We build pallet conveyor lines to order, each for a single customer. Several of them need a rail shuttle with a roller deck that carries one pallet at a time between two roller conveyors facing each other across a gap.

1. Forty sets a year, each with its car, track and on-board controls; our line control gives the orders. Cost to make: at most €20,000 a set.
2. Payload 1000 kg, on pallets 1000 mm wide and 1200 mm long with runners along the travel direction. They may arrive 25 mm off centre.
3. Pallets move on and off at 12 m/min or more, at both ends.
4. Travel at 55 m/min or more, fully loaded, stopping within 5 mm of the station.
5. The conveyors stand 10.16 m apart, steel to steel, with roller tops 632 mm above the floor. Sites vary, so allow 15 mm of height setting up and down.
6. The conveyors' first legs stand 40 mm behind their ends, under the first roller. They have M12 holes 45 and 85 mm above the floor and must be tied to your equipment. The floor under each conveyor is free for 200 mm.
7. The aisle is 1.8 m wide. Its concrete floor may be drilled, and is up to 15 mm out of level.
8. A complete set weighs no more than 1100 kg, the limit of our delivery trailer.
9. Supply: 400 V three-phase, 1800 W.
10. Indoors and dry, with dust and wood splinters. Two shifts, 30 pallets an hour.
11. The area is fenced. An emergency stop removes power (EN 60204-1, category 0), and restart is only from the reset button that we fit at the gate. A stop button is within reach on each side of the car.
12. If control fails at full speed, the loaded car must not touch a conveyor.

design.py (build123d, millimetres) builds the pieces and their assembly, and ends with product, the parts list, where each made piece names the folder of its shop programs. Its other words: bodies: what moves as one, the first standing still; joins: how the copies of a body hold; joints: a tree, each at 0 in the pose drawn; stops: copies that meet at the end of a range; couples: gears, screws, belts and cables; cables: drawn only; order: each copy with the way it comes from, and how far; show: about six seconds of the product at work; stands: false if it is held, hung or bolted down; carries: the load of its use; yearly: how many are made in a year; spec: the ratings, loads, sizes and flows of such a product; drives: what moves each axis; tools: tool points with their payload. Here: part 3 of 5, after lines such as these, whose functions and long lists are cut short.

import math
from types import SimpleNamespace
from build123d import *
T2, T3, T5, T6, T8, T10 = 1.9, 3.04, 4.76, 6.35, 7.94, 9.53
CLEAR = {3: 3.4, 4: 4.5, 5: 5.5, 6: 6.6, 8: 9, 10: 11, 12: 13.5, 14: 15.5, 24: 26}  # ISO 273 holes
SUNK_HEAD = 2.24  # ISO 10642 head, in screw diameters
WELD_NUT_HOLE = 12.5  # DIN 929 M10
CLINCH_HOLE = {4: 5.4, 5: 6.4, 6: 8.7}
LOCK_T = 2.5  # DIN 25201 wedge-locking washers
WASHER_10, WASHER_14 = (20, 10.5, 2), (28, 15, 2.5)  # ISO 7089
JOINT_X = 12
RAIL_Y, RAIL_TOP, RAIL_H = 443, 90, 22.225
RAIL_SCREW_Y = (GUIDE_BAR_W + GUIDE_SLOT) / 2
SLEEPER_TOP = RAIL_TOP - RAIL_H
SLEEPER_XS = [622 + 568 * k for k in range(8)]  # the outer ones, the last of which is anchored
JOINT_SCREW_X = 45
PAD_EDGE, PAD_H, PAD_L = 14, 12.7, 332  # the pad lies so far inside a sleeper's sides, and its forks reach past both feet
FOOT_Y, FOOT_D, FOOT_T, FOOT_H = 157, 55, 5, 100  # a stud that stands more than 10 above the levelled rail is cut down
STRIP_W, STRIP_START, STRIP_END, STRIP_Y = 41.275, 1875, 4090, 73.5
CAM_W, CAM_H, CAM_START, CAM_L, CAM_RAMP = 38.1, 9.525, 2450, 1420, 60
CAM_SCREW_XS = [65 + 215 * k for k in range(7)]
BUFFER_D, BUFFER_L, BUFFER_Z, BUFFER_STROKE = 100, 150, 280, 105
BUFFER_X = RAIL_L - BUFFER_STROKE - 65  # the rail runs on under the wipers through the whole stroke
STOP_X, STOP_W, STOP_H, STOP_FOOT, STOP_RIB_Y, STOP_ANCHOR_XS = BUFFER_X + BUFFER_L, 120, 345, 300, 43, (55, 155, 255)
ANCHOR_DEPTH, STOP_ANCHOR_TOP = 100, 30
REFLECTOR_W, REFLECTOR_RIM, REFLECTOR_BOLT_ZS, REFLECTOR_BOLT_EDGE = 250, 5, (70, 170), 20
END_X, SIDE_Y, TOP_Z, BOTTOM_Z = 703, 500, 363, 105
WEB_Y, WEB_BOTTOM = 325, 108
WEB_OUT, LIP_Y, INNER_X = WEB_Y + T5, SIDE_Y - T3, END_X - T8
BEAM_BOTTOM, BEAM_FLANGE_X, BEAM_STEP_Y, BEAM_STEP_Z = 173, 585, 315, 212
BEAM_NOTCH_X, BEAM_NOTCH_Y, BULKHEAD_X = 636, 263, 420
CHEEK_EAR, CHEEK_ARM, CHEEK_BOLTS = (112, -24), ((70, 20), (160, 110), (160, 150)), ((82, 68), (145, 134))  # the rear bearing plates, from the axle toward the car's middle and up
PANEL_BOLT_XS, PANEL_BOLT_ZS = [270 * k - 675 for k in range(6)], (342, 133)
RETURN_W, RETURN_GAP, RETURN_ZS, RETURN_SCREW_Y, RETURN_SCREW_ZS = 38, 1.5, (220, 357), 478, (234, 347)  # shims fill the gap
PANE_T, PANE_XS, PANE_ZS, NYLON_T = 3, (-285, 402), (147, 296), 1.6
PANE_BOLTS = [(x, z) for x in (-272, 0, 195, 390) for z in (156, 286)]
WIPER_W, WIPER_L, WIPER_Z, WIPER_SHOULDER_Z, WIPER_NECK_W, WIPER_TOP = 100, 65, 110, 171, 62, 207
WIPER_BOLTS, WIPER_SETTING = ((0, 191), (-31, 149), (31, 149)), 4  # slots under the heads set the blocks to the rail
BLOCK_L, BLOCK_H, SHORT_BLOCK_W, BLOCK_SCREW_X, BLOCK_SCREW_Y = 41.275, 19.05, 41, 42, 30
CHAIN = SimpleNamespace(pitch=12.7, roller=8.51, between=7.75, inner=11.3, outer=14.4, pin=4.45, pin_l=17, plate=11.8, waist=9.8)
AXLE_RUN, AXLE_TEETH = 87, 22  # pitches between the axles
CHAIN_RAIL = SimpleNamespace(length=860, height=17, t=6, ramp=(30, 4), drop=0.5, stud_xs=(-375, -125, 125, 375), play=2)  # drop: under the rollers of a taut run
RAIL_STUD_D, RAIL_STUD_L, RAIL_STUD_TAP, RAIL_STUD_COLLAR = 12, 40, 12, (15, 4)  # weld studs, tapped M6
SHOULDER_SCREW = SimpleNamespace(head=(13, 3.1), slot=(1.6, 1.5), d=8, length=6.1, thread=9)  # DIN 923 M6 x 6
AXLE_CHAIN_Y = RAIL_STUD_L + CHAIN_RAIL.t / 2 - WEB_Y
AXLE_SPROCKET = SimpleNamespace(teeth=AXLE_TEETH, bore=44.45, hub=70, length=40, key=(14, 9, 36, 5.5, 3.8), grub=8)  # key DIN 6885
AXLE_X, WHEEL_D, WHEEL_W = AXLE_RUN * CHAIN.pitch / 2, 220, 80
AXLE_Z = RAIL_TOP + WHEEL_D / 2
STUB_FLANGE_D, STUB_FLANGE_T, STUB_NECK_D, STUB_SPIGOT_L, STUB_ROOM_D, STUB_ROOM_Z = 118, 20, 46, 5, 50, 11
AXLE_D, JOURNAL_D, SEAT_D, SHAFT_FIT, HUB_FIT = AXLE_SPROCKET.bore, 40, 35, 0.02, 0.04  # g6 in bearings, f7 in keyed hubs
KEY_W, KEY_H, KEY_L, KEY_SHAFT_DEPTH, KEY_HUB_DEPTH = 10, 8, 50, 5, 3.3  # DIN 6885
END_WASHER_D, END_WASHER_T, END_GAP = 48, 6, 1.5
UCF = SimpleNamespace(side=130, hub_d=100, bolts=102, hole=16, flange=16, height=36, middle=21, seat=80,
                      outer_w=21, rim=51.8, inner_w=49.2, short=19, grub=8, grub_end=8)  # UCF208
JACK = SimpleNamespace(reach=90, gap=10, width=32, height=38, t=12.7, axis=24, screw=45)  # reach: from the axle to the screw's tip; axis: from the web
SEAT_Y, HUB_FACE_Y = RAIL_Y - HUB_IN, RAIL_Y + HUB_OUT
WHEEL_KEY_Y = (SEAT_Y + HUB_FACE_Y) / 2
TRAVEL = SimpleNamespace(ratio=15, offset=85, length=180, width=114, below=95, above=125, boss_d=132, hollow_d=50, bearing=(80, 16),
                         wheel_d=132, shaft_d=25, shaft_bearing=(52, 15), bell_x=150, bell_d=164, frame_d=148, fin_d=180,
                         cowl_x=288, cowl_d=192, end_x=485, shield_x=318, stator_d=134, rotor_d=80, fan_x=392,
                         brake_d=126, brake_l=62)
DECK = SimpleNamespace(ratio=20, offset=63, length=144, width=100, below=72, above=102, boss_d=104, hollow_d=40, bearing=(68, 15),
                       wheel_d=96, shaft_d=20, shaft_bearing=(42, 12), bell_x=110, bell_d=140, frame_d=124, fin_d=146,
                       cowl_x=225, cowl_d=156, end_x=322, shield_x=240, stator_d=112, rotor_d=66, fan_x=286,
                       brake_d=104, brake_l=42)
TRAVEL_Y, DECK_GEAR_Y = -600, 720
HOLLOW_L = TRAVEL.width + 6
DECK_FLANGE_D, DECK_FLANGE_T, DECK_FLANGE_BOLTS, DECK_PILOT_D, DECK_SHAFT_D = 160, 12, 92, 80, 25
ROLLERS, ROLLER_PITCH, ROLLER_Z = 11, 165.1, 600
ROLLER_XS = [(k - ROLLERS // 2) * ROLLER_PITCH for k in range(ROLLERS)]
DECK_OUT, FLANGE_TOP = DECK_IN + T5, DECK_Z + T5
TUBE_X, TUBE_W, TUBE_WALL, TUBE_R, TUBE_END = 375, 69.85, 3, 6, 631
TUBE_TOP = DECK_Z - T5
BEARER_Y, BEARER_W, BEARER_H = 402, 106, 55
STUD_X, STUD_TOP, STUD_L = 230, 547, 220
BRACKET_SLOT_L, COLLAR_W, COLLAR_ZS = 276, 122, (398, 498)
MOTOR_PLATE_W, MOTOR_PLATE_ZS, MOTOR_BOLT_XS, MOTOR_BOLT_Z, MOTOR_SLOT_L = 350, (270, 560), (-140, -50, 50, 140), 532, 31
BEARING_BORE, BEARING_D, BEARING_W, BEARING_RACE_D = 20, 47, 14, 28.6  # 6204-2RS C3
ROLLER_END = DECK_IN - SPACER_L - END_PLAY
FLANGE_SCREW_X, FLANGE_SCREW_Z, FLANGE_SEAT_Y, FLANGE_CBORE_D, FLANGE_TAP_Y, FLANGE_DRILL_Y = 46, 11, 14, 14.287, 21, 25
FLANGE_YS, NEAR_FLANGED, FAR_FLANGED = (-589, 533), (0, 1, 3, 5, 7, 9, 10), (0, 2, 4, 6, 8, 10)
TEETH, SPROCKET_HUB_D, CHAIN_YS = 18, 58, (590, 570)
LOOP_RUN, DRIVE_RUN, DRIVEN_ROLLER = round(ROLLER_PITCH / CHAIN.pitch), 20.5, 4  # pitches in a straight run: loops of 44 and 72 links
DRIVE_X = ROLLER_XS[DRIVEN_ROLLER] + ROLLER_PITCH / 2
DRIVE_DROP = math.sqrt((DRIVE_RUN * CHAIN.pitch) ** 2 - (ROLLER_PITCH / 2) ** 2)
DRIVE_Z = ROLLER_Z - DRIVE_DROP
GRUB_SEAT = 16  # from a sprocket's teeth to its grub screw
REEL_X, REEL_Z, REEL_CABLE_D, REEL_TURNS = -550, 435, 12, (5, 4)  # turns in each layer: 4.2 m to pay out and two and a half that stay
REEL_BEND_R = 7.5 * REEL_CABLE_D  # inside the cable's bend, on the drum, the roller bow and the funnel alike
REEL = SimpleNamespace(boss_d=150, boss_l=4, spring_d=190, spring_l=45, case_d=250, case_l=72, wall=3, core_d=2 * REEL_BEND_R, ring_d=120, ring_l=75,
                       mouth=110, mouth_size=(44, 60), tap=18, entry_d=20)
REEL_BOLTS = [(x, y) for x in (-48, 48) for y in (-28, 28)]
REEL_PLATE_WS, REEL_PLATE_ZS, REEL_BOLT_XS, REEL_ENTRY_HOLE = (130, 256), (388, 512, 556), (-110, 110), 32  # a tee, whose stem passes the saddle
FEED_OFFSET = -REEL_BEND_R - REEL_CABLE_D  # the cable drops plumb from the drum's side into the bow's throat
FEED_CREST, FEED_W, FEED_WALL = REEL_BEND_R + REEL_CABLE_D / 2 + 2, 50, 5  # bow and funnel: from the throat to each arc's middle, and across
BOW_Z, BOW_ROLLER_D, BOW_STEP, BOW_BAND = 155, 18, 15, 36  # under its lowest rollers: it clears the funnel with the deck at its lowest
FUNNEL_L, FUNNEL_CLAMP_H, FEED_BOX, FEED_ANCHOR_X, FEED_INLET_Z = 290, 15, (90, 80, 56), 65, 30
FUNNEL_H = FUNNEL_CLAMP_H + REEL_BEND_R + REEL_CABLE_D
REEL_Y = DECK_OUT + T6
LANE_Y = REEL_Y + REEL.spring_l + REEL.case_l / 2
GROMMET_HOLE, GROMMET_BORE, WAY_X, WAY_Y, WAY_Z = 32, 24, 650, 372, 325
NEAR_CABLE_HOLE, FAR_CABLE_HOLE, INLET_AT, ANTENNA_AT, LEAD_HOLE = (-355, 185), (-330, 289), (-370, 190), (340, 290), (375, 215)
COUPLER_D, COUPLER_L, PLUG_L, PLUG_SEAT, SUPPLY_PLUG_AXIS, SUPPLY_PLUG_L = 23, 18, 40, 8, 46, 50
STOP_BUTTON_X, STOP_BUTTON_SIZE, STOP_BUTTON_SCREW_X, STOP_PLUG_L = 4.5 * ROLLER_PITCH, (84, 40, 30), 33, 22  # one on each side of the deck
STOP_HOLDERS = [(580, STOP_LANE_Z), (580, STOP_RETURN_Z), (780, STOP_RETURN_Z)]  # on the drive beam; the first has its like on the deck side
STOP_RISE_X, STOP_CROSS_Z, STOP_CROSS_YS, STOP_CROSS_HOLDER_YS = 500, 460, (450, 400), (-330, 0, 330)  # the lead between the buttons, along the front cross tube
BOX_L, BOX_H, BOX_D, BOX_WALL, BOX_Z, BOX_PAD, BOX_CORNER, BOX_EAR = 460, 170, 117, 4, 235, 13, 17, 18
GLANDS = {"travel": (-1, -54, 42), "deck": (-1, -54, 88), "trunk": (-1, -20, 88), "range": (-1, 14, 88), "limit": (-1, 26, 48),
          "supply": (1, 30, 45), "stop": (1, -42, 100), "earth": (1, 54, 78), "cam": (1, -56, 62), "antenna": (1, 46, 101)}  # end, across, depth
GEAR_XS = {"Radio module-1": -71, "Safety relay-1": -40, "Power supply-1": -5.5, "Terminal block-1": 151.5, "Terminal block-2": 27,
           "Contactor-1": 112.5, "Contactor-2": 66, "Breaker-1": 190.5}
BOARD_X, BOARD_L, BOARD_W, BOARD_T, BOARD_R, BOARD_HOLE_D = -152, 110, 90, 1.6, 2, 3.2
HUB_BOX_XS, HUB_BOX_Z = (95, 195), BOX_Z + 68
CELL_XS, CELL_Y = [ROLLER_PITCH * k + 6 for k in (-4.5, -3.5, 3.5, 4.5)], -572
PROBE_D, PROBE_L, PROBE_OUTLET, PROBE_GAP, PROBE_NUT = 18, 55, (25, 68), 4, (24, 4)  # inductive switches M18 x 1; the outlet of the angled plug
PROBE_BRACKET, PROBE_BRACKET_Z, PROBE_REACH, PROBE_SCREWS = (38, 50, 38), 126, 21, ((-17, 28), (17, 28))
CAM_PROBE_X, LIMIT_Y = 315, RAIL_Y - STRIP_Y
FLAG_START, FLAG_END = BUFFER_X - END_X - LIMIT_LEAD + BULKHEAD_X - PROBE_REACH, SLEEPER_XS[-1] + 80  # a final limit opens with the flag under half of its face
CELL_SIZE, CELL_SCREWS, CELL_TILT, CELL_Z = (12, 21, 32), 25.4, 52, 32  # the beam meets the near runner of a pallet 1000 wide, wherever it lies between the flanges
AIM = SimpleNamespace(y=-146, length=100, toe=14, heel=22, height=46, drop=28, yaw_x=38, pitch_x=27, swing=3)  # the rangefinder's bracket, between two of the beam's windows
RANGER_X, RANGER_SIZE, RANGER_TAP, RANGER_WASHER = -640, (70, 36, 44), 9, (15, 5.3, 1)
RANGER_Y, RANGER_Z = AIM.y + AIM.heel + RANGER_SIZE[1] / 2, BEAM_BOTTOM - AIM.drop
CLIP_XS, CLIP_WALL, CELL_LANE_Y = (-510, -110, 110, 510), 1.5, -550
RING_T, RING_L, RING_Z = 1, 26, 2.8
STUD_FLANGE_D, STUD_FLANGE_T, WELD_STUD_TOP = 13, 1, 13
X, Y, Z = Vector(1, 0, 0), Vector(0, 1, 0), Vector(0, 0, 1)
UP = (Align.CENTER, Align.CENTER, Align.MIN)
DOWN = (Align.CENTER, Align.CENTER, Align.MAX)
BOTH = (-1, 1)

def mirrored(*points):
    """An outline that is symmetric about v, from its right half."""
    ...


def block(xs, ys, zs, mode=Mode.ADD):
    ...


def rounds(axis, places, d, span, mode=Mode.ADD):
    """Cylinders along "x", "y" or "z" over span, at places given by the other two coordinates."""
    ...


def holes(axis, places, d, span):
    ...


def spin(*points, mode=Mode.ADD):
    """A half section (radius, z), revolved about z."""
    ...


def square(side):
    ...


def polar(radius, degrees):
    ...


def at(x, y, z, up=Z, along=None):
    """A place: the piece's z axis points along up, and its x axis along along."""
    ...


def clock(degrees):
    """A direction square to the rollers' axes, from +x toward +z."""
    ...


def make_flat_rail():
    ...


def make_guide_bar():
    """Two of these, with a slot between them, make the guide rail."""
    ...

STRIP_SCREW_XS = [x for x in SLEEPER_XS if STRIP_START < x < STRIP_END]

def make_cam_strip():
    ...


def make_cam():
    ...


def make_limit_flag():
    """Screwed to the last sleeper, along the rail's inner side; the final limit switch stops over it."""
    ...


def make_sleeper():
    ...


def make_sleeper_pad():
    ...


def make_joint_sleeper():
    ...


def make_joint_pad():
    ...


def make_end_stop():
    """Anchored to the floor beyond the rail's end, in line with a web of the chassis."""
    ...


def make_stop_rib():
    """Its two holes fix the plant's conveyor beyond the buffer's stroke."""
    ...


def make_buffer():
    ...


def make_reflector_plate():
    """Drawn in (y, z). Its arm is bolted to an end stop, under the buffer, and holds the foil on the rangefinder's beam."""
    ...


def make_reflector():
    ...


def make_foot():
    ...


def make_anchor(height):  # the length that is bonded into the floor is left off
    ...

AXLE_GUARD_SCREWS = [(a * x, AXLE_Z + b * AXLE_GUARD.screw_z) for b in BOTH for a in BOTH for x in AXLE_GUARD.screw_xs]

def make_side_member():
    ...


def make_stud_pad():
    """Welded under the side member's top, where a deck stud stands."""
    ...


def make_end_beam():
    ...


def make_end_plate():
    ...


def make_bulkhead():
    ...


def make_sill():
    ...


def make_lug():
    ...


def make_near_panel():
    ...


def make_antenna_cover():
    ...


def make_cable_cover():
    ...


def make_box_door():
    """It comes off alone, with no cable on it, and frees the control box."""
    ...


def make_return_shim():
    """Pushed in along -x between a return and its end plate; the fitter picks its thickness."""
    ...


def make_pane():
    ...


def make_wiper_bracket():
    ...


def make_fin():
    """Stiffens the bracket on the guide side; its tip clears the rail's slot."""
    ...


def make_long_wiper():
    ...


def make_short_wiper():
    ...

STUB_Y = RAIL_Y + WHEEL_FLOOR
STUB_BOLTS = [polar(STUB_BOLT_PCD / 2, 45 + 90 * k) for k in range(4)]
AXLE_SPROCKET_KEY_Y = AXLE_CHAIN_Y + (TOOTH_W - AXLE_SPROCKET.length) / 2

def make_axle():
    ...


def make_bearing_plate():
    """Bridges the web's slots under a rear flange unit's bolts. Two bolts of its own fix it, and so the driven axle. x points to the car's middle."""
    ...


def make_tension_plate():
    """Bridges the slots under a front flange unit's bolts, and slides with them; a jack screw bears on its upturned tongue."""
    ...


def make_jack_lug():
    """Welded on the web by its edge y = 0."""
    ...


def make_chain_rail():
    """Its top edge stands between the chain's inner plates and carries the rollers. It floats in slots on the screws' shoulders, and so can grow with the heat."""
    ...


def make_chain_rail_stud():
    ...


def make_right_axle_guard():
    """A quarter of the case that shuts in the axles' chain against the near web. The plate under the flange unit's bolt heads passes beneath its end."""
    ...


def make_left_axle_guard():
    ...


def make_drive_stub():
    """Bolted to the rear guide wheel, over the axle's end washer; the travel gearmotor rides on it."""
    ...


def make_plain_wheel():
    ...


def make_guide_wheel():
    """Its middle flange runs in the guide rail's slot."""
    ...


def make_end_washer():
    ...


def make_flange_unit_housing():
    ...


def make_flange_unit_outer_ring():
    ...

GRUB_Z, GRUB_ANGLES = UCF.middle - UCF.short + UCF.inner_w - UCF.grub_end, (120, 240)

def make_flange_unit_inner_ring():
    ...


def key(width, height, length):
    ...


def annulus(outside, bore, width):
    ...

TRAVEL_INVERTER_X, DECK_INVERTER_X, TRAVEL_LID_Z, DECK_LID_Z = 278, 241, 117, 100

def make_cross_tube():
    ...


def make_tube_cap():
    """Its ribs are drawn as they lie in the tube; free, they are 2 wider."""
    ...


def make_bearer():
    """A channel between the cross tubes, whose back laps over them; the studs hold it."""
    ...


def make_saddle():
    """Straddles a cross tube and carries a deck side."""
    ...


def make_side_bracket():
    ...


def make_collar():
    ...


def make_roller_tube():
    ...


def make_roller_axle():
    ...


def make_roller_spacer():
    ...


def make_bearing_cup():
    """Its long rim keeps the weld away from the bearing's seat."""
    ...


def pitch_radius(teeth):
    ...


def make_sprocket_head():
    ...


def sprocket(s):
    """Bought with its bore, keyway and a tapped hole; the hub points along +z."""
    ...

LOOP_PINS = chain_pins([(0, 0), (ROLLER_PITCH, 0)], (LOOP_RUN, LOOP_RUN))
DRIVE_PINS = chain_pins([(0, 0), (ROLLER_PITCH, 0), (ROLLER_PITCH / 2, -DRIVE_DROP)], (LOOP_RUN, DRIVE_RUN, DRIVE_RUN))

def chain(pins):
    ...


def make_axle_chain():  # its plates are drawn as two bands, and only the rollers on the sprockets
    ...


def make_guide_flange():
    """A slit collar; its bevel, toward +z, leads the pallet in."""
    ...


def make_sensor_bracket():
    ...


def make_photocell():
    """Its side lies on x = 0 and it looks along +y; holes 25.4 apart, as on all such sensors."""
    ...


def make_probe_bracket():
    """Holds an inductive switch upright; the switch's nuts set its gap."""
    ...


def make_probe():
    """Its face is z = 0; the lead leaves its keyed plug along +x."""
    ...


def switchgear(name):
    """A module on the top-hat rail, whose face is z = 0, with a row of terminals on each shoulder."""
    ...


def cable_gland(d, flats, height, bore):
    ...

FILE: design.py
def grommet(t):
    """Its groove takes a sheet from z = 0 to t."""
    bore, neck = GROMMET_BORE / 2, GROMMET_HOLE / 2
    with BuildPart() as ring:
        spin((bore, -2.5), (neck + 0.5, -2.5), (neck + 2, 0), (neck, 0), (neck, t), (neck + 2, t), (neck + 0.5, t + 2.5), (bore, t + 2.5))
    return ring.part


def slot_grommet(slot):
    """Lines an oval opening in a side member, whose sheet lies from z = 0 up."""
    with BuildPart() as ring:
        for grow, z, height in ((4, -2.5, 2.5), (0, 0, T5), (4, T5, 2.5)):
            with BuildSketch(Plane.XY.offset(z)):
                SlotOverall(*[size + grow for size in slot])
                SlotOverall(*[size - 8 for size in slot], mode=Mode.SUBTRACT)
            extrude(amount=height)
    return ring.part


def cable_holder(d):
    """Stuck on z = 0; a cable runs through it along x, 7 above the wall."""
    with BuildPart() as holder:
        Box(19, 19, 1.5, align=UP)
        Box(8, d + 4, d / 2 + 9, align=UP)
        holes("x", [(0, 7)], d + 0.4, (-10, 10))
    return holder.part


def make_edge_clip():
    """Pushed over the edge y = 0 of a sheet whose top is z = 0; two cables lie in its eye."""
    with BuildPart() as clip:
        block((-5, 5), (-12, CLIP_WALL), (-T5 - CLIP_WALL, CLIP_WALL))
        block((-5, 5), (-8, 0), (0, 12))
        block((-5, 5), (-12, 0), (-T5, 0), Mode.SUBTRACT)
        block((-5, 5), (CLIP_WALL - 8, -CLIP_WALL), (CLIP_WALL, 12 - CLIP_WALL), Mode.SUBTRACT)
    return clip.part


def make_earth_lug():
    """Its wire leaves along +x."""
    with BuildPart() as lug:
        rounds("z", [(0, 0)], 12, (0, RING_T))
        block((0, 13), (-2.4, 2.4), (0, RING_T))
        rounds("x", [(0, RING_Z)], 2 * RING_Z, (12, RING_L))
        holes("z", [(0, 0)], 6.4, (0, RING_T))
    return lug.part


def make_inlet():
    with BuildPart() as inlet:
        spin((0, -20), (12.5, -20), (12.5, 0), (17, 0), (17, 5), (14, 5), (14, 28), (11, 28), (11, 8), (0, 8))
        rounds("z", [polar(6.5, 72 * k) for k in range(5)], 2.5, (8, 22))
        block((9.5, 11.5), (-1.5, 1.5), (8, 26))  # its key
    return inlet.part


def make_supply_plug():
    """An angled plug with a cord grip, screwed on the inlet whose seat is z = 0; its cable leaves along +x."""
    with BuildPart() as plug:
        spin((14, 14), (18, 14), (18, 32), (15, 32), (15, SUPPLY_PLUG_AXIS + 15, 6), (0, SUPPLY_PLUG_AXIS + 15), (0, 28), (14, 28))
        rounds("x", [(0, SUPPLY_PLUG_AXIS)], 24, (0, SUPPLY_PLUG_L))
    return plug.part


def make_coupler():
    """A keyed socket on each side of a cover, whose outer face is z = 0."""
    r, back = COUPLER_D / 2, -T3 - COUPLER_L
    with BuildPart() as coupler:
        spin((0, back), (r, back), (r, 0), (16, 0), (16, 4), (r, 4), (r, COUPLER_L), (0, COUPLER_L))
    return coupler.part


def make_motor_plug():
    """Its ring screws on the coupler whose mouth is z = 0; its cord grip points along +z."""
    r, length = COUPLER_D / 2, PLUG_L - PLUG_SEAT
    with BuildPart() as plug:
        spin((0, 0), (r, 0), (r, -PLUG_SEAT), (13.5, -PLUG_SEAT), (13.5, 6), (11, 8), (11, length, 3), (0, length))
    return plug.part


def make_antenna():
    """A low dome on a hollow stud, with the socket for its lead in the stud's end."""
    with BuildPart() as antenna:
        spin((0, -22), (4, -22), (4, -14), (8, -14), (8, 0), (24, 0), (22, 28, 12), (0, 28))
    return antenna.part


def make_stop_button():
    """A flat station with a keyed M12 plug at each end, so that several lie in one loop."""
    length, width, depth = STOP_BUTTON_SIZE
    with BuildPart() as button:
        with BuildSketch():
            RectangleRounded(length, width, 6)
        extrude(amount=depth)
        spin((0, depth), (9, depth), (9, depth + 9), (16, depth + 9), (16, depth + 22, 7), (0, depth + 22))
        rounds("x", [(0, 21)], 14, (-length / 2 - STOP_PLUG_L, length / 2 + STOP_PLUG_L))
        holes("z", [(s * STOP_BUTTON_SCREW_X, 0) for s in BOTH], CLEAR[4], (0, depth))
    return button.part


def make_cable_reel():
    """From its flange at z = 0: spring case, drum in a guard, slip rings. The mouth leaves the guard along +y."""
    r, start, end = REEL, REEL.spring_l, REEL.spring_l + REEL.case_l
    long, wide = r.mouth_size
    with BuildPart() as reel:
        spin((0, -T6 - 14), (r.entry_d / 2, -T6 - 14), (r.entry_d / 2, 0), (r.boss_d / 2, 0), (r.boss_d / 2, r.boss_l), (r.spring_d / 2, r.boss_l),
             (r.spring_d / 2, start), (r.case_d / 2, start, 4), (r.case_d / 2, end, 4), (r.ring_d / 2, end), (r.ring_d / 2, end + r.ring_l, 10), (0, end + r.ring_l))
        with Locations((FEED_OFFSET, r.mouth / 2, (start + end) / 2)):
            Box(long, r.mouth, wide)
            Box(long - 2 * r.wall, r.mouth, wide - 2 * r.wall, mode=Mode.SUBTRACT)
        spin((r.core_d / 2, start + r.wall), (r.case_d / 2 - r.wall, start + r.wall), (r.case_d / 2 - r.wall, end - r.wall), (r.core_d / 2, end - r.wall),
             mode=Mode.SUBTRACT)
        holes("z", REEL_BOLTS, 10, (0, r.tap))
    return reel.part


def make_roller_bow():
    """Hangs on the reel's mouth, with its throat at the origin. An arc of rollers to each side turns the cable from plumb to level. They are drawn still."""
    top, (long, wide), rim = REEL_Z - REEL.mouth - BOW_Z - REEL_BEND_R, REEL.mouth_size, REEL_BEND_R + REEL_CABLE_D
    arc = [polar(REEL_BEND_R - BOW_ROLLER_D / 2, -a) for a in range(-BOW_STEP, 90 + 2 * BOW_STEP, BOW_STEP)]
    with BuildPart() as bow:
        with BuildSketch(Plane.XZ):
            with BuildLine(mode=Mode.PRIVATE):
                band = CenterArc((-FEED_CREST, 0), rim - BOW_BAND / 2, BOW_STEP, -90 - 2 * BOW_STEP)
            SlotArc(band, BOW_BAND)
            mirror(about=Plane.YZ)
            Rectangle(long, top, align=(Align.CENTER, Align.MIN))
        extrude(amount=FEED_W / 2, both=True)
        block((-long / 2, long / 2), (-wide / 2, wide / 2), (top - FEED_WALL, top))
        block((-2 * rim, 2 * rim), (FEED_WALL - FEED_W / 2, FEED_W / 2 - FEED_WALL), (-2 * rim, top), Mode.SUBTRACT)
        rounds("y", [(s * (x - FEED_CREST), z) for s in BOTH for x, z in arc], BOW_ROLLER_D, (FEED_WALL - FEED_W / 2, FEED_W / 2 - FEED_WALL))
    return bow.part


FEED_FACE, FEED_ANCHORS = FEED_W / 2 + FEED_BOX[1], [(s * FEED_ANCHOR_X, (FEED_W + FEED_BOX[1]) / 2) for s in BOTH]


def make_feed_funnel():
    """The reel's cable bends over one cheek or the other, and is clamped at their foot; the terminal box lies toward +y."""
    half, side, (length, _, height) = FUNNEL_L / 2, FEED_W / 2, FEED_BOX
    with BuildPart() as funnel:
        rounds("y", [(s * FEED_CREST, FUNNEL_CLAMP_H) for s in BOTH], 2 * REEL_BEND_R, (-side, side))
        block((-half, half), (-side, side), (0, FUNNEL_CLAMP_H))
        for s in BOTH:
            block((-half, half), (s * side, s * (side - FEED_WALL)), (0, FUNNEL_H))
        extrude(Plane.XZ * mirrored((half, 0), (half, FUNNEL_H, 20)), side, both=True, mode=Mode.INTERSECT)
        holes("y", [(s * REEL_BEND_R, 52) for s in BOTH], 80, (-side, side))  # cored out
        holes("z", [(0, 0)], REEL_CABLE_D, (FEED_WALL, FUNNEL_CLAMP_H))
        block((-length / 2, length / 2), (side, FEED_FACE), (0, height))
        block((-FEED_ANCHOR_X - 18, FEED_ANCHOR_X + 18), (side, FEED_FACE), (0, T10))
        holes("z", FEED_ANCHORS, CLEAR[12], (0, T10))
        holes("y", [(0, FEED_INLET_Z)], 25, (FEED_FACE - 22, FEED_FACE))
    return funnel.part


# ---------------------------------------------------------------- fasteners

HEX = {6: (10, 4, 5.2), 8: (13, 5.3, 6.8), 10: (16, 6.4, 8.4), 12: (18, 7.5, 10.8), 14: (21, 8.8, 12.8), 24: (36, 15, 21.5)}  # across flats, head, nut
SOCKET = {3: (5.5, 2.5), 4: (7, 3), 5: (8.5, 4), 8: (13, 6)}  # head, key

FLANGE_NUT = {6: (10, 14.2, 1.1), 8: (13, 17.9, 1.2), 10: (15, 21.8, 1.5), 12: (18, 26, 1.8), 14: (21, 29.9, 2.1)}  # DIN 6923: across flats, flange, its edge
BUTTON = {5: (9.5, 2.75, 3), 6: (10.5, 3.3, 4), 8: (14, 4.4, 5)}  # head, height, key


def hexagon(flats, z0, z1, mode=Mode.ADD):
    with BuildSketch(Plane.XY.offset(z0), mode=Mode.PRIVATE) as sketch:
        RegularPolygon(flats / 2, 6, major_radius=False)
    extrude(sketch.sketch, z1 - z0, mode=mode)


def shank(d, length):
    return [(0, -length), (d / 2 - 0.6, -length), (d / 2, 0.6 - length)]


def bolt(d, length):
    flats, head, _ = HEX[d]
    with BuildPart() as screw:
        hexagon(flats, 0, head)
        spin((0, 0), (flats, 0), (flats / 2, head), (0, head), mode=Mode.INTERSECT)
        spin(*shank(d, length), (d / 2, 0), (0, 0))
    return screw.part


def nut(d, flats=None, height=None):
    with BuildPart() as ring:
        hexagon(flats or HEX[d][0], 0, height or HEX[d][2])
        Hole(d / 2)
    return ring.part


def make_lock_nut():
    with BuildPart() as ring:
        hexagon(HEX[6][0], 0, HEX[6][2])
        spin((0, 0), (4.7, 0), (4.7, HEX[6][2]), (4, 7), (0, 7))
        Hole(3)
    return ring.part


def flange_nut(d):
    flats, flange, edge = FLANGE_NUT[d]
    with BuildPart() as ring:
        hexagon(flats, 0, d)
        spin((0, 0), (flange / 2, 0), (flange / 2, edge), (flats / 2 - 1, d / 3), (0, d / 3))
        Hole(d / 2)
    return ring.part


def make_weld_nut():
    with BuildPart() as ring:
        hexagon(17, 0, 8)
        rounds("z", [(0, 0)], WELD_NUT_HOLE - 0.1, (-1.1, 0))
        Hole(5)
    return ring.part


def clinch_nut(d, body, height):
    with BuildPart() as ring:
        rounds("z", [(0, 0)], body, (0, height))
        rounds("z", [(0, 0)], CLINCH_HOLE[d], (-0.9, 0))
        Hole(d / 2)
    return ring.part


def make_weld_stud():
    """Its wide flange is masked for the coat, and gives an earth lug a bare seat."""
    with BuildPart() as stud:
        spin((0, 0), (STUD_FLANGE_D / 2, 0), (STUD_FLANGE_D / 2, STUD_FLANGE_T), (3, STUD_FLANGE_T), (3, WELD_STUD_TOP - 0.6), (2.4, WELD_STUD_TOP),
             (0, WELD_STUD_TOP))
    return stud.part


def washer(outside, bore, t):
    with BuildPart() as ring:
        Cylinder(outside / 2, t, align=UP)
        Hole(bore / 2)
    return ring.part


def cap_screw(d, length):
    head, size = SOCKET[d]
    with BuildPart() as screw:
        spin(*shank(d, length), (d / 2, 0), (head / 2, 0), (head / 2, d), (0, d))
        hexagon(size, 0.45 * d, d, Mode.SUBTRACT)
    return screw.part


def button_screw(d, length):
    head, height, size = BUTTON[d]
    with BuildPart() as screw:
        spin(*shank(d, length), (d / 2, 0), (head / 2, 0), (head / 2, 0.3 * height), (0.34 * head, height, height / 2), (0, height))
        hexagon(size, 0.35 * height, height, Mode.SUBTRACT)
    return screw.part


def make_shoulder_screw():
    """Its shoulder seats at z = 0, steel on steel."""
    s = SHOULDER_SCREW
    r, top = s.head[0] / 2, s.length + s.head[1]
    with BuildPart() as screw:
        spin((0, -s.thread), (3, -s.thread), (3, 0), (s.d / 2, 0), (s.d / 2, s.length), (r, s.length), (r, top, 1), (0, top))
        with Locations((0, 0, top)):
            Box(2 * r, *s.slot, align=DOWN, mode=Mode.SUBTRACT)
    return screw.part


def sunk_screw(d, length):
    with BuildPart() as screw:
        spin(*shank(d, length), (d / 2, d / 2 - SUNK_HEAD * d / 2), (SUNK_HEAD * d / 2, 0), (0, 0))
        hexagon(5, -3.5, 0, Mode.SUBTRACT)
    return screw.part


def rod(d, length, socket=0):
    with BuildPart() as stud:
        spin(*shank(d, length), (d / 2, 0), (0, 0))
        if socket:
            hexagon(socket, -0.4 * length, 0, Mode.SUBTRACT)
    return stud.part


# ---------------------------------------------------------------- places

HALF_TURN = Rot(0, 0, 180)
TWICE = [Location(), HALF_TURN]


def on_track(way, x, y, z):
    """A place at x from the rail joint, on the front (1) or rear (-1) half of the track."""
    return Pos(JOINT_X + way * x, y, z) * Rot(0, 0, 90 - 90 * way)


def upright(x, t):
    """Four plates drawn in (y, z), from x to x + t: front far, front near, rear near, rear far."""
    return [turn * place for turn in TWICE for place in (at(x, 0, 0, X, Y), at(x + t, 0, 0, -X, -Y))]


RAIL_YS = (-RAIL_Y, RAIL_Y)
SLEEPERS = [on_track(way, x, y, SLEEPER_TOP) for y in RAIL_YS for way in BOTH for x in SLEEPER_XS]
JOINT_SLEEPERS = [on_track(1, 0, y, SLEEPER_TOP) for y in RAIL_YS]
END_SLEEPERS = SLEEPERS[len(SLEEPER_XS) - 1::len(SLEEPER_XS)]
FOOT_TOPS = [place * Pos(0, s * FOOT_Y, 0) for place in SLEEPERS + JOINT_SLEEPERS if place not in END_SLEEPERS for s in BOTH]
ANCHOR_TOPS = [place * Pos(0, s * FOOT_Y, 0) for place in END_SLEEPERS for s in BOTH]
STRIP_SIDE = RAIL_Y + STRIP_Y
RAIL_SCREWS = [on_track(way, x, y + s * RAIL_SCREW_Y, RAIL_TOP) for y in RAIL_YS for way in BOTH for x in (JOINT_SCREW_X, *SLEEPER_XS) for s in BOTH]
RAIL_SCREWS += [on_track(way, x, -way * STRIP_SIDE, RAIL_TOP) for way in BOTH for x in STRIP_SCREW_XS]
RAIL_SCREWS += [on_track(way, SLEEPER_XS[-1], -way * LIMIT_Y, RAIL_TOP) for way in BOTH]
CAMS = [on_track(way, CAM_START, -way * STRIP_SIDE, RAIL_TOP) for way in BOTH]
STOPS = [on_track(way, STOP_X, s * WEB_Y, 0) for way in BOTH for s in BOTH]
FUNNEL_AT = Pos(REEL_X + FEED_OFFSET, LANE_Y, 0)
STOP_ANCHORS = [place * Pos(x, 0, 0) for place in STOPS for x in STOP_ANCHOR_XS] + [FUNNEL_AT * Pos(x, y, 0) for x, y in FEED_ANCHORS]
TRAVEL_RANGE = [JOINT_X + way * (BUFFER_X - END_X) for way in BOTH]

CORNERS = [(a, b) for a in BOTH for b in BOTH]  # rear near, rear far, front near, front far
FLANGE_UNITS = [at(a * AXLE_X, b * WEB_OUT, AXLE_Z, b * Y, Z) for a, b in CORNERS]
BEARING_SEATS = [place * at(u, v, -T5 - T6, -Z) for place in FLANGE_UNITS for u, v in square(UCF.bolts)]
CHEEK_SEATS = [at(x - AXLE_X, s * (WEB_Y - T6), AXLE_Z + z, -s * Y) for s in BOTH for x, z in CHEEK_BOLTS]
TENSION_PLATES = [at(AXLE_X, s * WEB_Y, AXLE_Z, -s * Y, -X) for s in BOTH]
JACK_TIPS = [place * at(JACK.reach, 0, JACK.axis, X) for place in TENSION_PLATES]
CHAIN_RAILS = [at(0, RAIL_STUD_L - WEB_Y, AXLE_Z + s * pitch_radius(AXLE_TEETH) - (CHAIN.roller + CHAIN_RAIL.height) / 2 - CHAIN_RAIL.drop, Y, -X) for s in BOTH]
CHAIN_RAIL_SEATS = [place * Pos(x, 0, 0) for place in CHAIN_RAILS for x in CHAIN_RAIL.stud_xs]
WIPERS = [Pos(a * END_X, b * RAIL_Y, 0) * Rot(0, 0, 90 - 90 * a) for a, b in CORNERS]
STUDS = [(a * STUD_X, b * BEARER_Y) for a, b in CORNERS]
STUD_SEATS = [(TOP_Z, Z), (TUBE_TOP, -Z), (TUBE_TOP + T6, Z)]
PANEL_SEATS = [(s, x, z) for s in BOTH for x in PANEL_BOLT_XS for z in PANEL_BOLT_ZS]
PANEL_BOLTS = [at(x, s * SIDE_Y, z, s * Y) for s, x, z in PANEL_SEATS]
WIPER_SEATS = [place * at(T6, y, z, X) for place in WIPERS for y, z in WIPER_BOLTS]
RETURN_SEATS = [at(a * END_X, b * RETURN_SCREW_Y, z, a * X) for a, b in CORNERS for z in RETURN_SCREW_ZS]
RETURN_SHIMS = [at(a * INNER_X, b * RETURN_SCREW_Y, z, -a * X, b * Y) for a, b in CORNERS for z in RETURN_SCREW_ZS]
ON_LOCK = Pos(0, 0, LOCK_T)
KEY_Z = AXLE_Z + SEAT_D / 2 - KEY_SHAFT_DEPTH
AXLE_ENDS = [at(a * AXLE_X, b * HUB_FACE_Y, AXLE_Z, b * Y) for a, b in CORNERS] + [at(-AXLE_X, TRAVEL_Y - HOLLOW_L / 2, AXLE_Z, -Y)]
KEY_PLACES = [(a * AXLE_X, b * WHEEL_KEY_Y) for a, b in CORNERS] + [(-AXLE_X, TRAVEL_Y)]
STUB_AT = at(-AXLE_X, -STUB_Y, AXLE_Z, -Y, Z)
AXLE_SPROCKETS = [at(s * AXLE_X, AXLE_CHAIN_Y, AXLE_Z, -Y, Z) for s in BOTH]
AXLE_GUARDS = [Pos(0, -WEB_Y, AXLE_Z) * Rot(0, turn, 0) for turn in (0, 180)]  # above and below

TRAVEL_AT = Pos(-AXLE_X, TRAVEL_Y, AXLE_Z)
DECK_AT = Pos(DRIVE_X, DECK_GEAR_Y, DRIVE_Z) * HALF_TURN
TRAVEL_INVERTER_AT = TRAVEL_AT * at(TRAVEL_INVERTER_X, 0, TRAVEL.offset, -Y)
DECK_INVERTER_AT = DECK_AT * Pos(DECK_INVERTER_X, 0, DECK.offset)
ARM_AT = TRAVEL_AT * at(0, TRAVEL.width / 2 + T10, 0, -Y)
LOW_PIN = min(DRIVE_PINS, key=lambda p: p.Y)
DRIVE_KEY_WAY = Vector(LOW_PIN.X - ROLLER_PITCH / 2, 0, LOW_PIN.Y + DRIVE_DROP).normalized()
SPROCKET_AT = at(DRIVE_X, CHAIN_YS[0], DRIVE_Z, -Y, DRIVE_KEY_WAY)

ROLLER_PLACES = [at(x, 0, ROLLER_Z, Y, Z) for x in ROLLER_XS]
ROLLER_ENDS = [place * at(0, 0, s * ROLLER_END, s * Z) for place in ROLLER_PLACES for s in BOTH]
LOOPS = [k for k in range(ROLLERS - 1) if k != DRIVEN_ROLLER]
FLANGED = [(k, -1) for k in NEAR_FLANGED] + [(k, 1) for k in FAR_FLANGED]
FLANGES = [at(ROLLER_XS[k], FLANGE_YS[s > 0], ROLLER_Z, -s * Y, clock(0 if (k, s) == (0, 1) else 220)) for k, s in FLANGED]
BRACKETED = [k for k, x in enumerate(ROLLER_XS) if abs(abs(x) - TUBE_X) < BRACKET_SLOT_L / 2]
ROLLER_SEATS = [at(x, -DECK_OUT, ROLLER_Z, -Y) for k, x in enumerate(ROLLER_XS) if k not in BRACKETED] + [at(x, DECK_OUT, ROLLER_Z, Y) for x in ROLLER_XS]
BRACKET_SEATS = [at(ROLLER_XS[k], -DECK_OUT - T6, ROLLER_Z, -Y) for k in BRACKETED]
FLANGE_SEATS = [place * at(FLANGE_SCREW_X, FLANGE_SEAT_Y, FLANGE_SCREW_Z, Y) for place in FLANGES]
MOTOR_PLATE_SEATS = [at(DRIVE_X + x, DECK_OUT + T6, MOTOR_BOLT_Z, Y) for x in MOTOR_BOLT_XS]
DECK_REDUCER_SEATS = [at(DRIVE_X + x, DECK_OUT, DRIVE_Z + z, -Y) for x, z in square(DECK_FLANGE_BOLTS)]
REEL_AT = at(REEL_X, REEL_Y, REEL_Z, Y)
BOW_AT = FUNNEL_AT * Pos(0, 0, BOW_Z + REEL_BEND_R)
REEL_PLATE_SEATS = [at(REEL_X + x, REEL_Y, MOTOR_BOLT_Z, Y) for x in REEL_BOLT_XS]
REEL_SEATS = [REEL_AT * at(u, v, -T6, -Z) for u, v in REEL_BOLTS]
STOP_BUTTONS = [at(STOP_BUTTON_X, s * DECK_OUT, ROLLER_Z, s * Y, s * X) for s in BOTH]
# The holders of the stop buttons' leads, each with what it is stuck on
LEAD_HOLDERS = [(at(x, -DECK_OUT, z, -Y), "Deck side-1") for x, z in STOP_HOLDERS[:1]]
LEAD_HOLDERS += [(at(x, DECK_OUT, z, Y), "Drive beam-1") for x, z in STOP_HOLDERS]
LEAD_HOLDERS += [(at(TUBE_X + TUBE_W / 2, y, STOP_CROSS_Z, X), "Cross tube-2") for y in STOP_CROSS_HOLDER_YS]

BOX_AT = at(0, WEB_OUT + STUD_FLANGE_T, BOX_Z, Y)
GLAND_PLACES = {name: BOX_AT * at(end * BOX_L / 2, v, w, end * X) for name, (end, v, w) in GLANDS.items()}
DIN_FACE, PLUG_TOP = BOX_PAD + 7.5, BOX_PAD + BOARD_T + 8
GEAR_PLACES = {copy: BOX_AT * Pos(u, 0, DIN_FACE) for copy, u in GEAR_XS.items()}
COUPLERS = [at(x, s * SIDE_Y, z, s * Y) for s, (x, z) in ((-1, NEAR_CABLE_HOLE), (1, FAR_CABLE_HOLE))]
MOTOR_PLUGS = [place * end for place in COUPLERS for end in (at(0, 0, -T3 - COUPLER_L, -Z), Pos(0, 0, COUPLER_L))]  # inside and outside
INLETS = [at(INLET_AT[0], SIDE_Y, INLET_AT[1], Y, -X), FUNNEL_AT * at(0, FEED_FACE, FEED_INLET_Z, Y)]
ANTENNA_PLACE = at(ANTENNA_AT[0], SIDE_Y, ANTENNA_AT[1], Y)
# Earth studs: on the far web for the supply and for the cable cover, on that cover, on the near web and the near bearer for the deck, and on the track
EARTHED_SLEEPER = 2 * len(SLEEPER_XS)
EARTH_STUDS = [at(330, WEB_OUT, 150, Y, -X), at(-310, WEB_OUT, 150, Y, Z), at(-310, LIP_Y, 240, -Y, -Z), at(-22, -WEB_OUT, 250, -Y, Z), at(-75, -380, TUBE_TOP, -Z, X),
               SLEEPERS[EARTHED_SLEEPER] * at(0, -92, 0, Z, -X)]
SENSOR_FEET = [Pos(x, CELL_Y, FLANGE_TOP) for x in CELL_XS]
CELLS = [foot * Pos(0, 0, CELL_Z) * Rot(CELL_TILT, 0, 0) for foot in SENSOR_FEET]
# Inductive switches: near and far over the cams, then near and far over the limit flags. The near ones watch the front end.
PROBE_FEET = [turn * at(x, y, PROBE_BRACKET_Z, Z, way) for x, y, way in ((-CAM_PROBE_X, -SIDE_Y, -Y), (BULKHEAD_X, -LIMIT_Y, -X)) for turn in TWICE]
PROBES = [foot * Pos(PROBE_REACH, 0, RAIL_TOP + CAM_H * (k < 2) + PROBE_GAP - PROBE_BRACKET_Z) for k, foot in enumerate(PROBE_FEET)]
PROBE_SEATS = [foot * at(T3, y, z, X) for foot in PROBE_FEET for y, z in PROBE_SCREWS]
AIM_AT = Pos(RANGER_X, AIM.y, BEAM_BOTTOM)
AIM_SEATS = [AIM_AT * at(s * AIM.pitch_x, AIM.heel - T3, -AIM.drop, -Y) for s in BOTH] + [AIM_AT * at(s * AIM.yaw_x, 0, -T3, -Z) for s in BOTH]
REFLECTOR_AT = at(JOINT_X - STOP_X, 0, 0, X)
HUB_BOX_AT = at(sum(HUB_BOX_XS) / 2, -WEB_Y, HUB_BOX_Z, Y)
FRAME_GROMMETS = [at(-BULKHEAD_X, s * WAY_Y, WAY_Z, -X) for s in BOTH] + [at(-WAY_X, s * WEB_Y, WAY_Z, s * Y) for s in BOTH]

if __name__ == "__main__":
    sleeper_piece, joint_sleeper, sleeper_pad, foot, foot_washer = make_sleeper(), make_joint_sleeper(), make_sleeper_pad(), make_foot(), washer(37, 13, 3)
    flat_rail, guide_bar, cam_strip, cam, rail_screw, cam_screw = make_flat_rail(), make_guide_bar(), make_cam_strip(), make_cam(), sunk_screw(8, 40), sunk_screw(8, 25)
    end_stop, stop_rib, buffer = make_end_stop(), make_stop_rib(), make_buffer()
    rail_anchor, stop_anchor = make_anchor(FOOT_H), make_anchor(STOP_ANCHOR_TOP)
    side_member, end_beam, end_plate, bulkhead, sill, lug = make_side_member(), make_end_beam(), make_end_plate(), make_bulkhead(), make_sill(), make_lug()
    wiper_bracket, fin, long_wiper, short_wiper, wiper_screw = make_wiper_bracket(), make_fin(), make_long_wiper(), make_short_wiper(), button_screw(8, 25)
    housing, outer_ring, inner_ring, grub = make_flange_unit_housing(), make_flange_unit_outer_ring(), make_flange_unit_inner_ring(), rod(8, 8, 4)
    axle, guide_wheel, plain_wheel, wheel_key, end_washer = make_axle(), make_guide_wheel(), make_plain_wheel(), key(KEY_W, KEY_H, KEY_L), make_end_washer()
    stud_pad, stud, nut_24, washer_24 = make_stud_pad(), rod(24, STUD_L), nut(24), washer(44, 25, 4)
    cross_tube, tube_cap, bearer, saddle, side_bracket, collar = make_cross_tube(), make_tube_cap(), make_bearer(), make_saddle(), make_side_bracket(), make_collar()
    roller_tube, roller_axle, sprocket_head, bearing_cup = make_roller_tube(), make_roller_axle(), make_sprocket_head(), make_bearing_cup()
    bearing_outer, bearing_inner = washer(BEARING_D, BEARING_RACE_D + 0.1, BEARING_W), washer(BEARING_RACE_D, BEARING_BORE, BEARING_W)
    roller_spacer, guide_flange, flange_screw, chain_loop = make_roller_spacer(), make_guide_flange(), cap_screw(8, 35), chain(LOOP_PINS)
    sensor_bracket, photocell, contactor, terminal_block = make_sensor_bracket(), make_photocell(), switchgear("Contactor"), switchgear("Terminal block")
    gland, small_gland, frame_grommet, edge_clip = cable_gland(20, 24, 24, 9), cable_gland(12, 15, 21, 5), grommet(T5), make_edge_clip()
    travel_bearing, deck_bearing = [annulus(g.bearing[0], g.hollow_d, g.bearing[1]) for g in (TRAVEL, DECK)]
    travel_seal, deck_seal = [annulus(g.bearing[0], g.hollow_d, 6) for g in (TRAVEL, DECK)]
    travel_shaft_bearing, deck_shaft_bearing = [annulus(g.shaft_bearing[0], g.shaft_d, g.shaft_bearing[1]) for g in (TRAVEL, DECK)]
    bolt_6x16, bolt_8x16, bolt_8x25, bolt_12x25, bolt_12x30, bolt_14x50 = bolt(6, 16), bolt(8, 16), bolt(8, 25), bolt(12, 25), bolt(12, 30), bolt(14, 50)
    bolt_10x16, bolt_10x25, bolt_10x30, bolt_10x40 = [bolt(10, length) for length in (16, 25, 30, 40)]
    screw_3x8, screw_3x10, screw_5x10, screw_5x16 = cap_screw(3, 8), cap_screw(3, 10), cap_screw(5, 10), cap_screw(5, 16)
    screw_4x8, screw_4x10, screw_4x20, screw_4x35 = [cap_screw(4, length) for length in (8, 10, 20, 35)]
    return_screw, guard_screw, short_guard_screw = button_screw(5, 16), button_screw(6, 12), button_screw(6, 8)
    nut_12, lock_nut, weld_nut, clinch_5, clinch_6 = nut(12), make_lock_nut(), make_weld_nut(), clinch_nut(5, 8.7, 2), clinch_nut(6, 11, 4)
    flange_nut_6, flange_nut_8, flange_nut_10, flange_nut_12, flange_nut_14 = [flange_nut(d) for d in FLANGE_NUT]
    lock_8, lock_10, wide_lock_10, lock_12 = [washer(outside, bore, LOCK_T) for outside, bore in ((13.5, 8.7), (16.6, 10.7), (21, 10.7), (19.5, 13))]
    limit_flag, joint_pad, return_shim, axle_sprocket = make_limit_flag(), make_joint_pad(), make_return_shim(), sprocket(AXLE_SPROCKET)
    probe, probe_bracket, probe_nut, clinch_4 = make_probe(), make_probe_bracket(), nut(PROBE_D, *PROBE_NUT), clinch_nut(4, 7.9, 2)
    coupler, coupler_nut, motor_plug, inlet, stop_button = make_coupler(), nut(COUPLER_D, 27, 4), make_motor_plug(), make_inlet(), make_stop_button()
    long_key, long_grub, lead_holder, trunk_holder = key(*AXLE_SPROCKET.key[:3]), rod(8, 12, 4), cable_holder(4), cable_holder(9)
    right_axle_guard, left_axle_guard = make_right_axle_guard(), make_left_axle_guard()
    bearing_plate, tension_plate, jack_lug, jack_screw, nut_10 = make_bearing_plate(), make_tension_plate(), make_jack_lug(), bolt(10, JACK.screw), nut(10)
    chain_rail, chain_rail_stud, shoulder_screw = make_chain_rail(), make_chain_rail_stud(), make_shoulder_screw()
    washer_10, washer_14, ranger_washer = washer(*WASHER_10), washer(*WASHER_14), washer(*RANGER_WASHER)
    nylon_washer, weld_stud, earth_lug, supply_plug = washer(12, 6.4, NYLON_T), make_weld_stud(), make_earth_lug(), make_supply_plug()

    assembly = Compound(children=[
        *[place * Pos(0, 0, -SLEEPER_TOP) * foot for place in FOOT_TOPS],  # Foot
        *[place * Pos(0, 0, -SLEEPER_TOP) * rail_anchor for place in ANCHOR_TOPS],  # Rail anchor
        *[place * at(0, 0, -T5 - PAD_H, -Z) * flange_nut_12 for place in FOOT_TOPS + ANCHOR_TOPS],  # Levelling nut
        *[place * foot_washer for place in FOOT_TOPS + ANCHOR_TOPS],  # Foot washer
        *[place * Pos(0, 0, 3) * nut_12 for place in FOOT_TOPS + ANCHOR_TOPS],  # Foot nut
        *[place * sleeper_piece for place in SLEEPERS],  # Sleeper
        *[place * joint_sleeper for place in JOINT_SLEEPERS],  # Joint sleeper
        *[place * Pos(0, 0, -T5) * sleeper_pad for place in SLEEPERS],  # Sleeper pad
        *[place * Pos(0, 0, -T5) * joint_pad for place in JOINT_SLEEPERS],  # Joint pad
        *[on_track(way, 0, RAIL_Y, SLEEPER_TOP) * flat_rail for way in BOTH],  # Flat rail
        *[on_track(way, 0, s * RAIL_SCREW_Y - RAIL_Y, SLEEPER_TOP) * guide_bar for way in BOTH for s in BOTH],  # Guide bar
        *[on_track(way, STRIP_START, -way * STRIP_SIDE, SLEEPER_TOP) * cam_strip for way in BOTH],  # Cam strip
        *[on_track(way, FLAG_START, -way * LIMIT_Y, SLEEPER_TOP) * limit_flag for way in BOTH],  # Limit flag
        *[place * rail_screw for place in RAIL_SCREWS],  # Rail screw
        *[place * cam for place in CAMS],  # Cam
        *[place * Pos(x, 0, CAM_H) * cam_screw for place in CAMS for x in CAM_SCREW_XS],  # Cam screw
        *[place * end_stop for place in STOPS],  # End stop
        *[place * at(0, s * STOP_RIB_Y + T10 / 2, 0, -Y) * stop_rib for place in STOPS for s in BOTH],  # Stop rib
        *[place * stop_anchor for place in STOP_ANCHORS],  # Stop anchor
        *[place * Pos(0, 0, T10) * flange_nut_12 for place in STOP_ANCHORS],  # Stop nut
        *[place * at(0, 0, BUFFER_Z, -X) * buffer for place in STOPS],  # Buffer
        *[place * at(T10, 0, BUFFER_Z, X) * flange_nut_12 for place in STOPS],  # Buffer nut
        REFLECTOR_AT * make_reflector_plate(),  # Reflector plate-1
        *[REFLECTOR_AT * Pos(-WEB_Y, z, T5) * bolt_8x16 for z in REFLECTOR_BOLT_ZS],  # Reflector bolt
        REFLECTOR_AT * Pos(RANGER_Y, RANGER_Z, T5) * make_reflector(),  # Reflector-1
        FUNNEL_AT * make_feed_funnel(),  # Feed funnel-1

        *[turn * side_member for turn in TWICE],  # Side member
        *[turn * end_beam for turn in TWICE],  # End beam
        *[place * end_plate for place in upright(INNER_X, T8)],  # End plate

        *[place * bulkhead for place in upright(BULKHEAD_X, T5)],  # Bulkhead
        *[turn * sill for turn in TWICE],  # Sill
        *[turn * at(0, y, 0, -Y) * lug for turn in TWICE for y in (LIP_Y, T5 - LIP_Y)],  # Lug
        *[Pos(x, y, TOP_Z - T5 - T6) * stud_pad for x, y in STUDS],  # Stud pad
        *[at(x, s * (LIP_Y - T5), z, -s * Y) * weld_nut for s, x, z in PANEL_SEATS],  # Panel nut
        make_near_panel(),  # Near panel-1
        make_antenna_cover(),  # Antenna cover-1
        make_cable_cover(),  # Cable cover-1
        make_box_door(),  # Box door-1
        *[place * bolt_10x16 for place in PANEL_BOLTS],  # Panel bolt
        *[place * return_screw for place in RETURN_SEATS],  # Return screw
        *[place * at(0, 0, -T8 - RETURN_GAP - T3, -Z) * clinch_5 for place in RETURN_SEATS],  # Return nut
        *[place * return_shim for place in RETURN_SHIMS],  # Return shim
        at(0, PANE_T - LIP_Y, 0, -Y) * make_pane(),  # Pane-1
        *[at(x, -SIDE_Y, z, -Y) * bolt_6x16 for x, z in PANE_BOLTS],  # Pane bolt
        *[at(x, PANE_T - LIP_Y, z, Y) * nylon_washer for x, z in PANE_BOLTS],  # Pane washer
        *[at(x, PANE_T + NYLON_T - LIP_Y, z, Y) * lock_nut for x, z in PANE_BOLTS],  # Pane nut
        *[place * wiper_bracket for place in WIPERS],  # Wiper bracket
        *[place * at(0, T10 / 2, 0, -Y) * fin for place in WIPERS[::2]],  # Fin
        *[place * ON_LOCK * bolt_10x25 for place in WIPER_SEATS],  # Wiper bolt
        *[place * lock_10 for place in WIPER_SEATS],  # Wiper lock washer
        *[place * at(0, 0, -T6 - T8, -Z) * weld_nut for place in WIPER_SEATS],  # Wiper nut
        *[place * Pos(BLOCK_SCREW_X, 0, WIPER_Z) * long_wiper for place in WIPERS[1::2]],  # Long wiper
        *[place * Pos(BLOCK_SCREW_X, s * BLOCK_SCREW_Y, WIPER_Z) * short_wiper for place in WIPERS[::2] for s in BOTH],  # Short wiper
        *[place * Pos(BLOCK_SCREW_X, s * BLOCK_SCREW_Y, WIPER_Z + T6) * ON_LOCK * wiper_screw for place in WIPERS for s in BOTH],  # Wiper screw
        *[place * Pos(BLOCK_SCREW_X, s * BLOCK_SCREW_Y, WIPER_Z + T6) * lock_8 for place in WIPERS for s in BOTH],  # Block lock washer

        *[at(s * AXLE_X, 0, AXLE_Z, Y, Z) * axle for s in BOTH],  # Axle
        *[place * housing for place in FLANGE_UNITS],  # Flange unit housing
        *[place * outer_ring for place in FLANGE_UNITS],  # Flange unit outer ring
        *[place * inner_ring for place in FLANGE_UNITS],  # Flange unit inner ring
        *[place * at(*polar((JOURNAL_D - SHAFT_FIT) / 2 + 8, a), GRUB_Z, Vector(polar(1, a)), Z) * grub for place in FLANGE_UNITS for a in GRUB_ANGLES],  # Bearing grub screw
        *[at(-AXLE_X, y, AXLE_Z, -Y) * bearing_plate for y in (T6 - WEB_Y, WEB_Y)],  # Bearing plate
        *[place * bolt_8x25 for place in CHEEK_SEATS],  # Plate bolt
        *[place * at(0, 0, -T6 - T5, -Z) * flange_nut_8 for place in CHEEK_SEATS],  # Plate nut
        *[place * tension_plate for place in TENSION_PLATES],  # Tension plate
        *[place * Pos(0, -JACK.axis, JACK.gap) * jack_lug for place in JACK_TIPS],  # Jack lug
        *[place * Pos(0, 0, JACK.screw) * jack_screw for place in JACK_TIPS],  # Jack screw
        *[place * Pos(0, 0, JACK.gap + JACK.t) * nut_10 for place in JACK_TIPS],  # Jack nut
        *[place * washer_14 for place in BEARING_SEATS],  # Bearing washer
        *[place * Pos(0, 0, WASHER_14[2]) * bolt_14x50 for place in BEARING_SEATS],  # Bearing bolt
        *[place * Pos(u, v, UCF.flange) * flange_nut_14 for place in FLANGE_UNITS for u, v in square(UCF.bolts)],  # Bearing nut
        *[at(s * AXLE_X, -RAIL_Y, AXLE_Z, -Y, Z) * guide_wheel for s in BOTH],  # Guide wheel
        *[at(s * AXLE_X, RAIL_Y, AXLE_Z, Y, Z) * plain_wheel for s in BOTH],  # Plain wheel
        *[at(x, y, KEY_Z, Z, Y) * wheel_key for x, y in KEY_PLACES],  # Axle key
        STUB_AT * make_drive_stub(),  # Drive stub-1
        *[STUB_AT * Pos(u, v, STUB_FLANGE_T) * ON_LOCK * bolt_10x40 for u, v in STUB_BOLTS],  # Stub bolt
        *[STUB_AT * Pos(u, v, STUB_FLANGE_T) * lock_10 for u, v in STUB_BOLTS],  # Stub lock washer
        *[place * end_washer for place in AXLE_ENDS],  # End washer
        *[place * Pos(0, 0, END_WASHER_T) * ON_LOCK * bolt_12x30 for place in AXLE_ENDS],  # Axle bolt
        *[place * Pos(0, 0, END_WASHER_T) * lock_12 for place in AXLE_ENDS],  # Axle lock washer
        *[place * axle_sprocket for place in AXLE_SPROCKETS],  # Axle sprocket
        *[at(s * AXLE_X, AXLE_SPROCKET_KEY_Y, AXLE_Z + AXLE_D / 2 - AXLE_SPROCKET.key[3], Z, Y) * long_key for s in BOTH],  # Axle sprocket key
        *[place * at(0, AXLE_D / 2 + 12, GRUB_SEAT, Y) * long_grub for place in AXLE_SPROCKETS],  # Axle sprocket grub screw
        at(0, AXLE_CHAIN_Y, AXLE_Z, -Y) * make_axle_chain(),  # Axle chain-1
        *[place * Pos(0, 0, -RAIL_STUD_L) * chain_rail_stud for place in CHAIN_RAIL_SEATS],  # Chain rail stud
        *[place * chain_rail for place in CHAIN_RAILS],  # Chain rail
        *[place * shoulder_screw for place in CHAIN_RAIL_SEATS],  # Chain rail screw
        *[place * right_axle_guard for place in AXLE_GUARDS],  # Right axle guard
        *[place * left_axle_guard for place in AXLE_GUARDS],  # Left axle guard
        *[at(x, T2 - WEB_Y, z, Y) * short_guard_screw for x, z in AXLE_GUARD_SCREWS],  # Axle guard screw
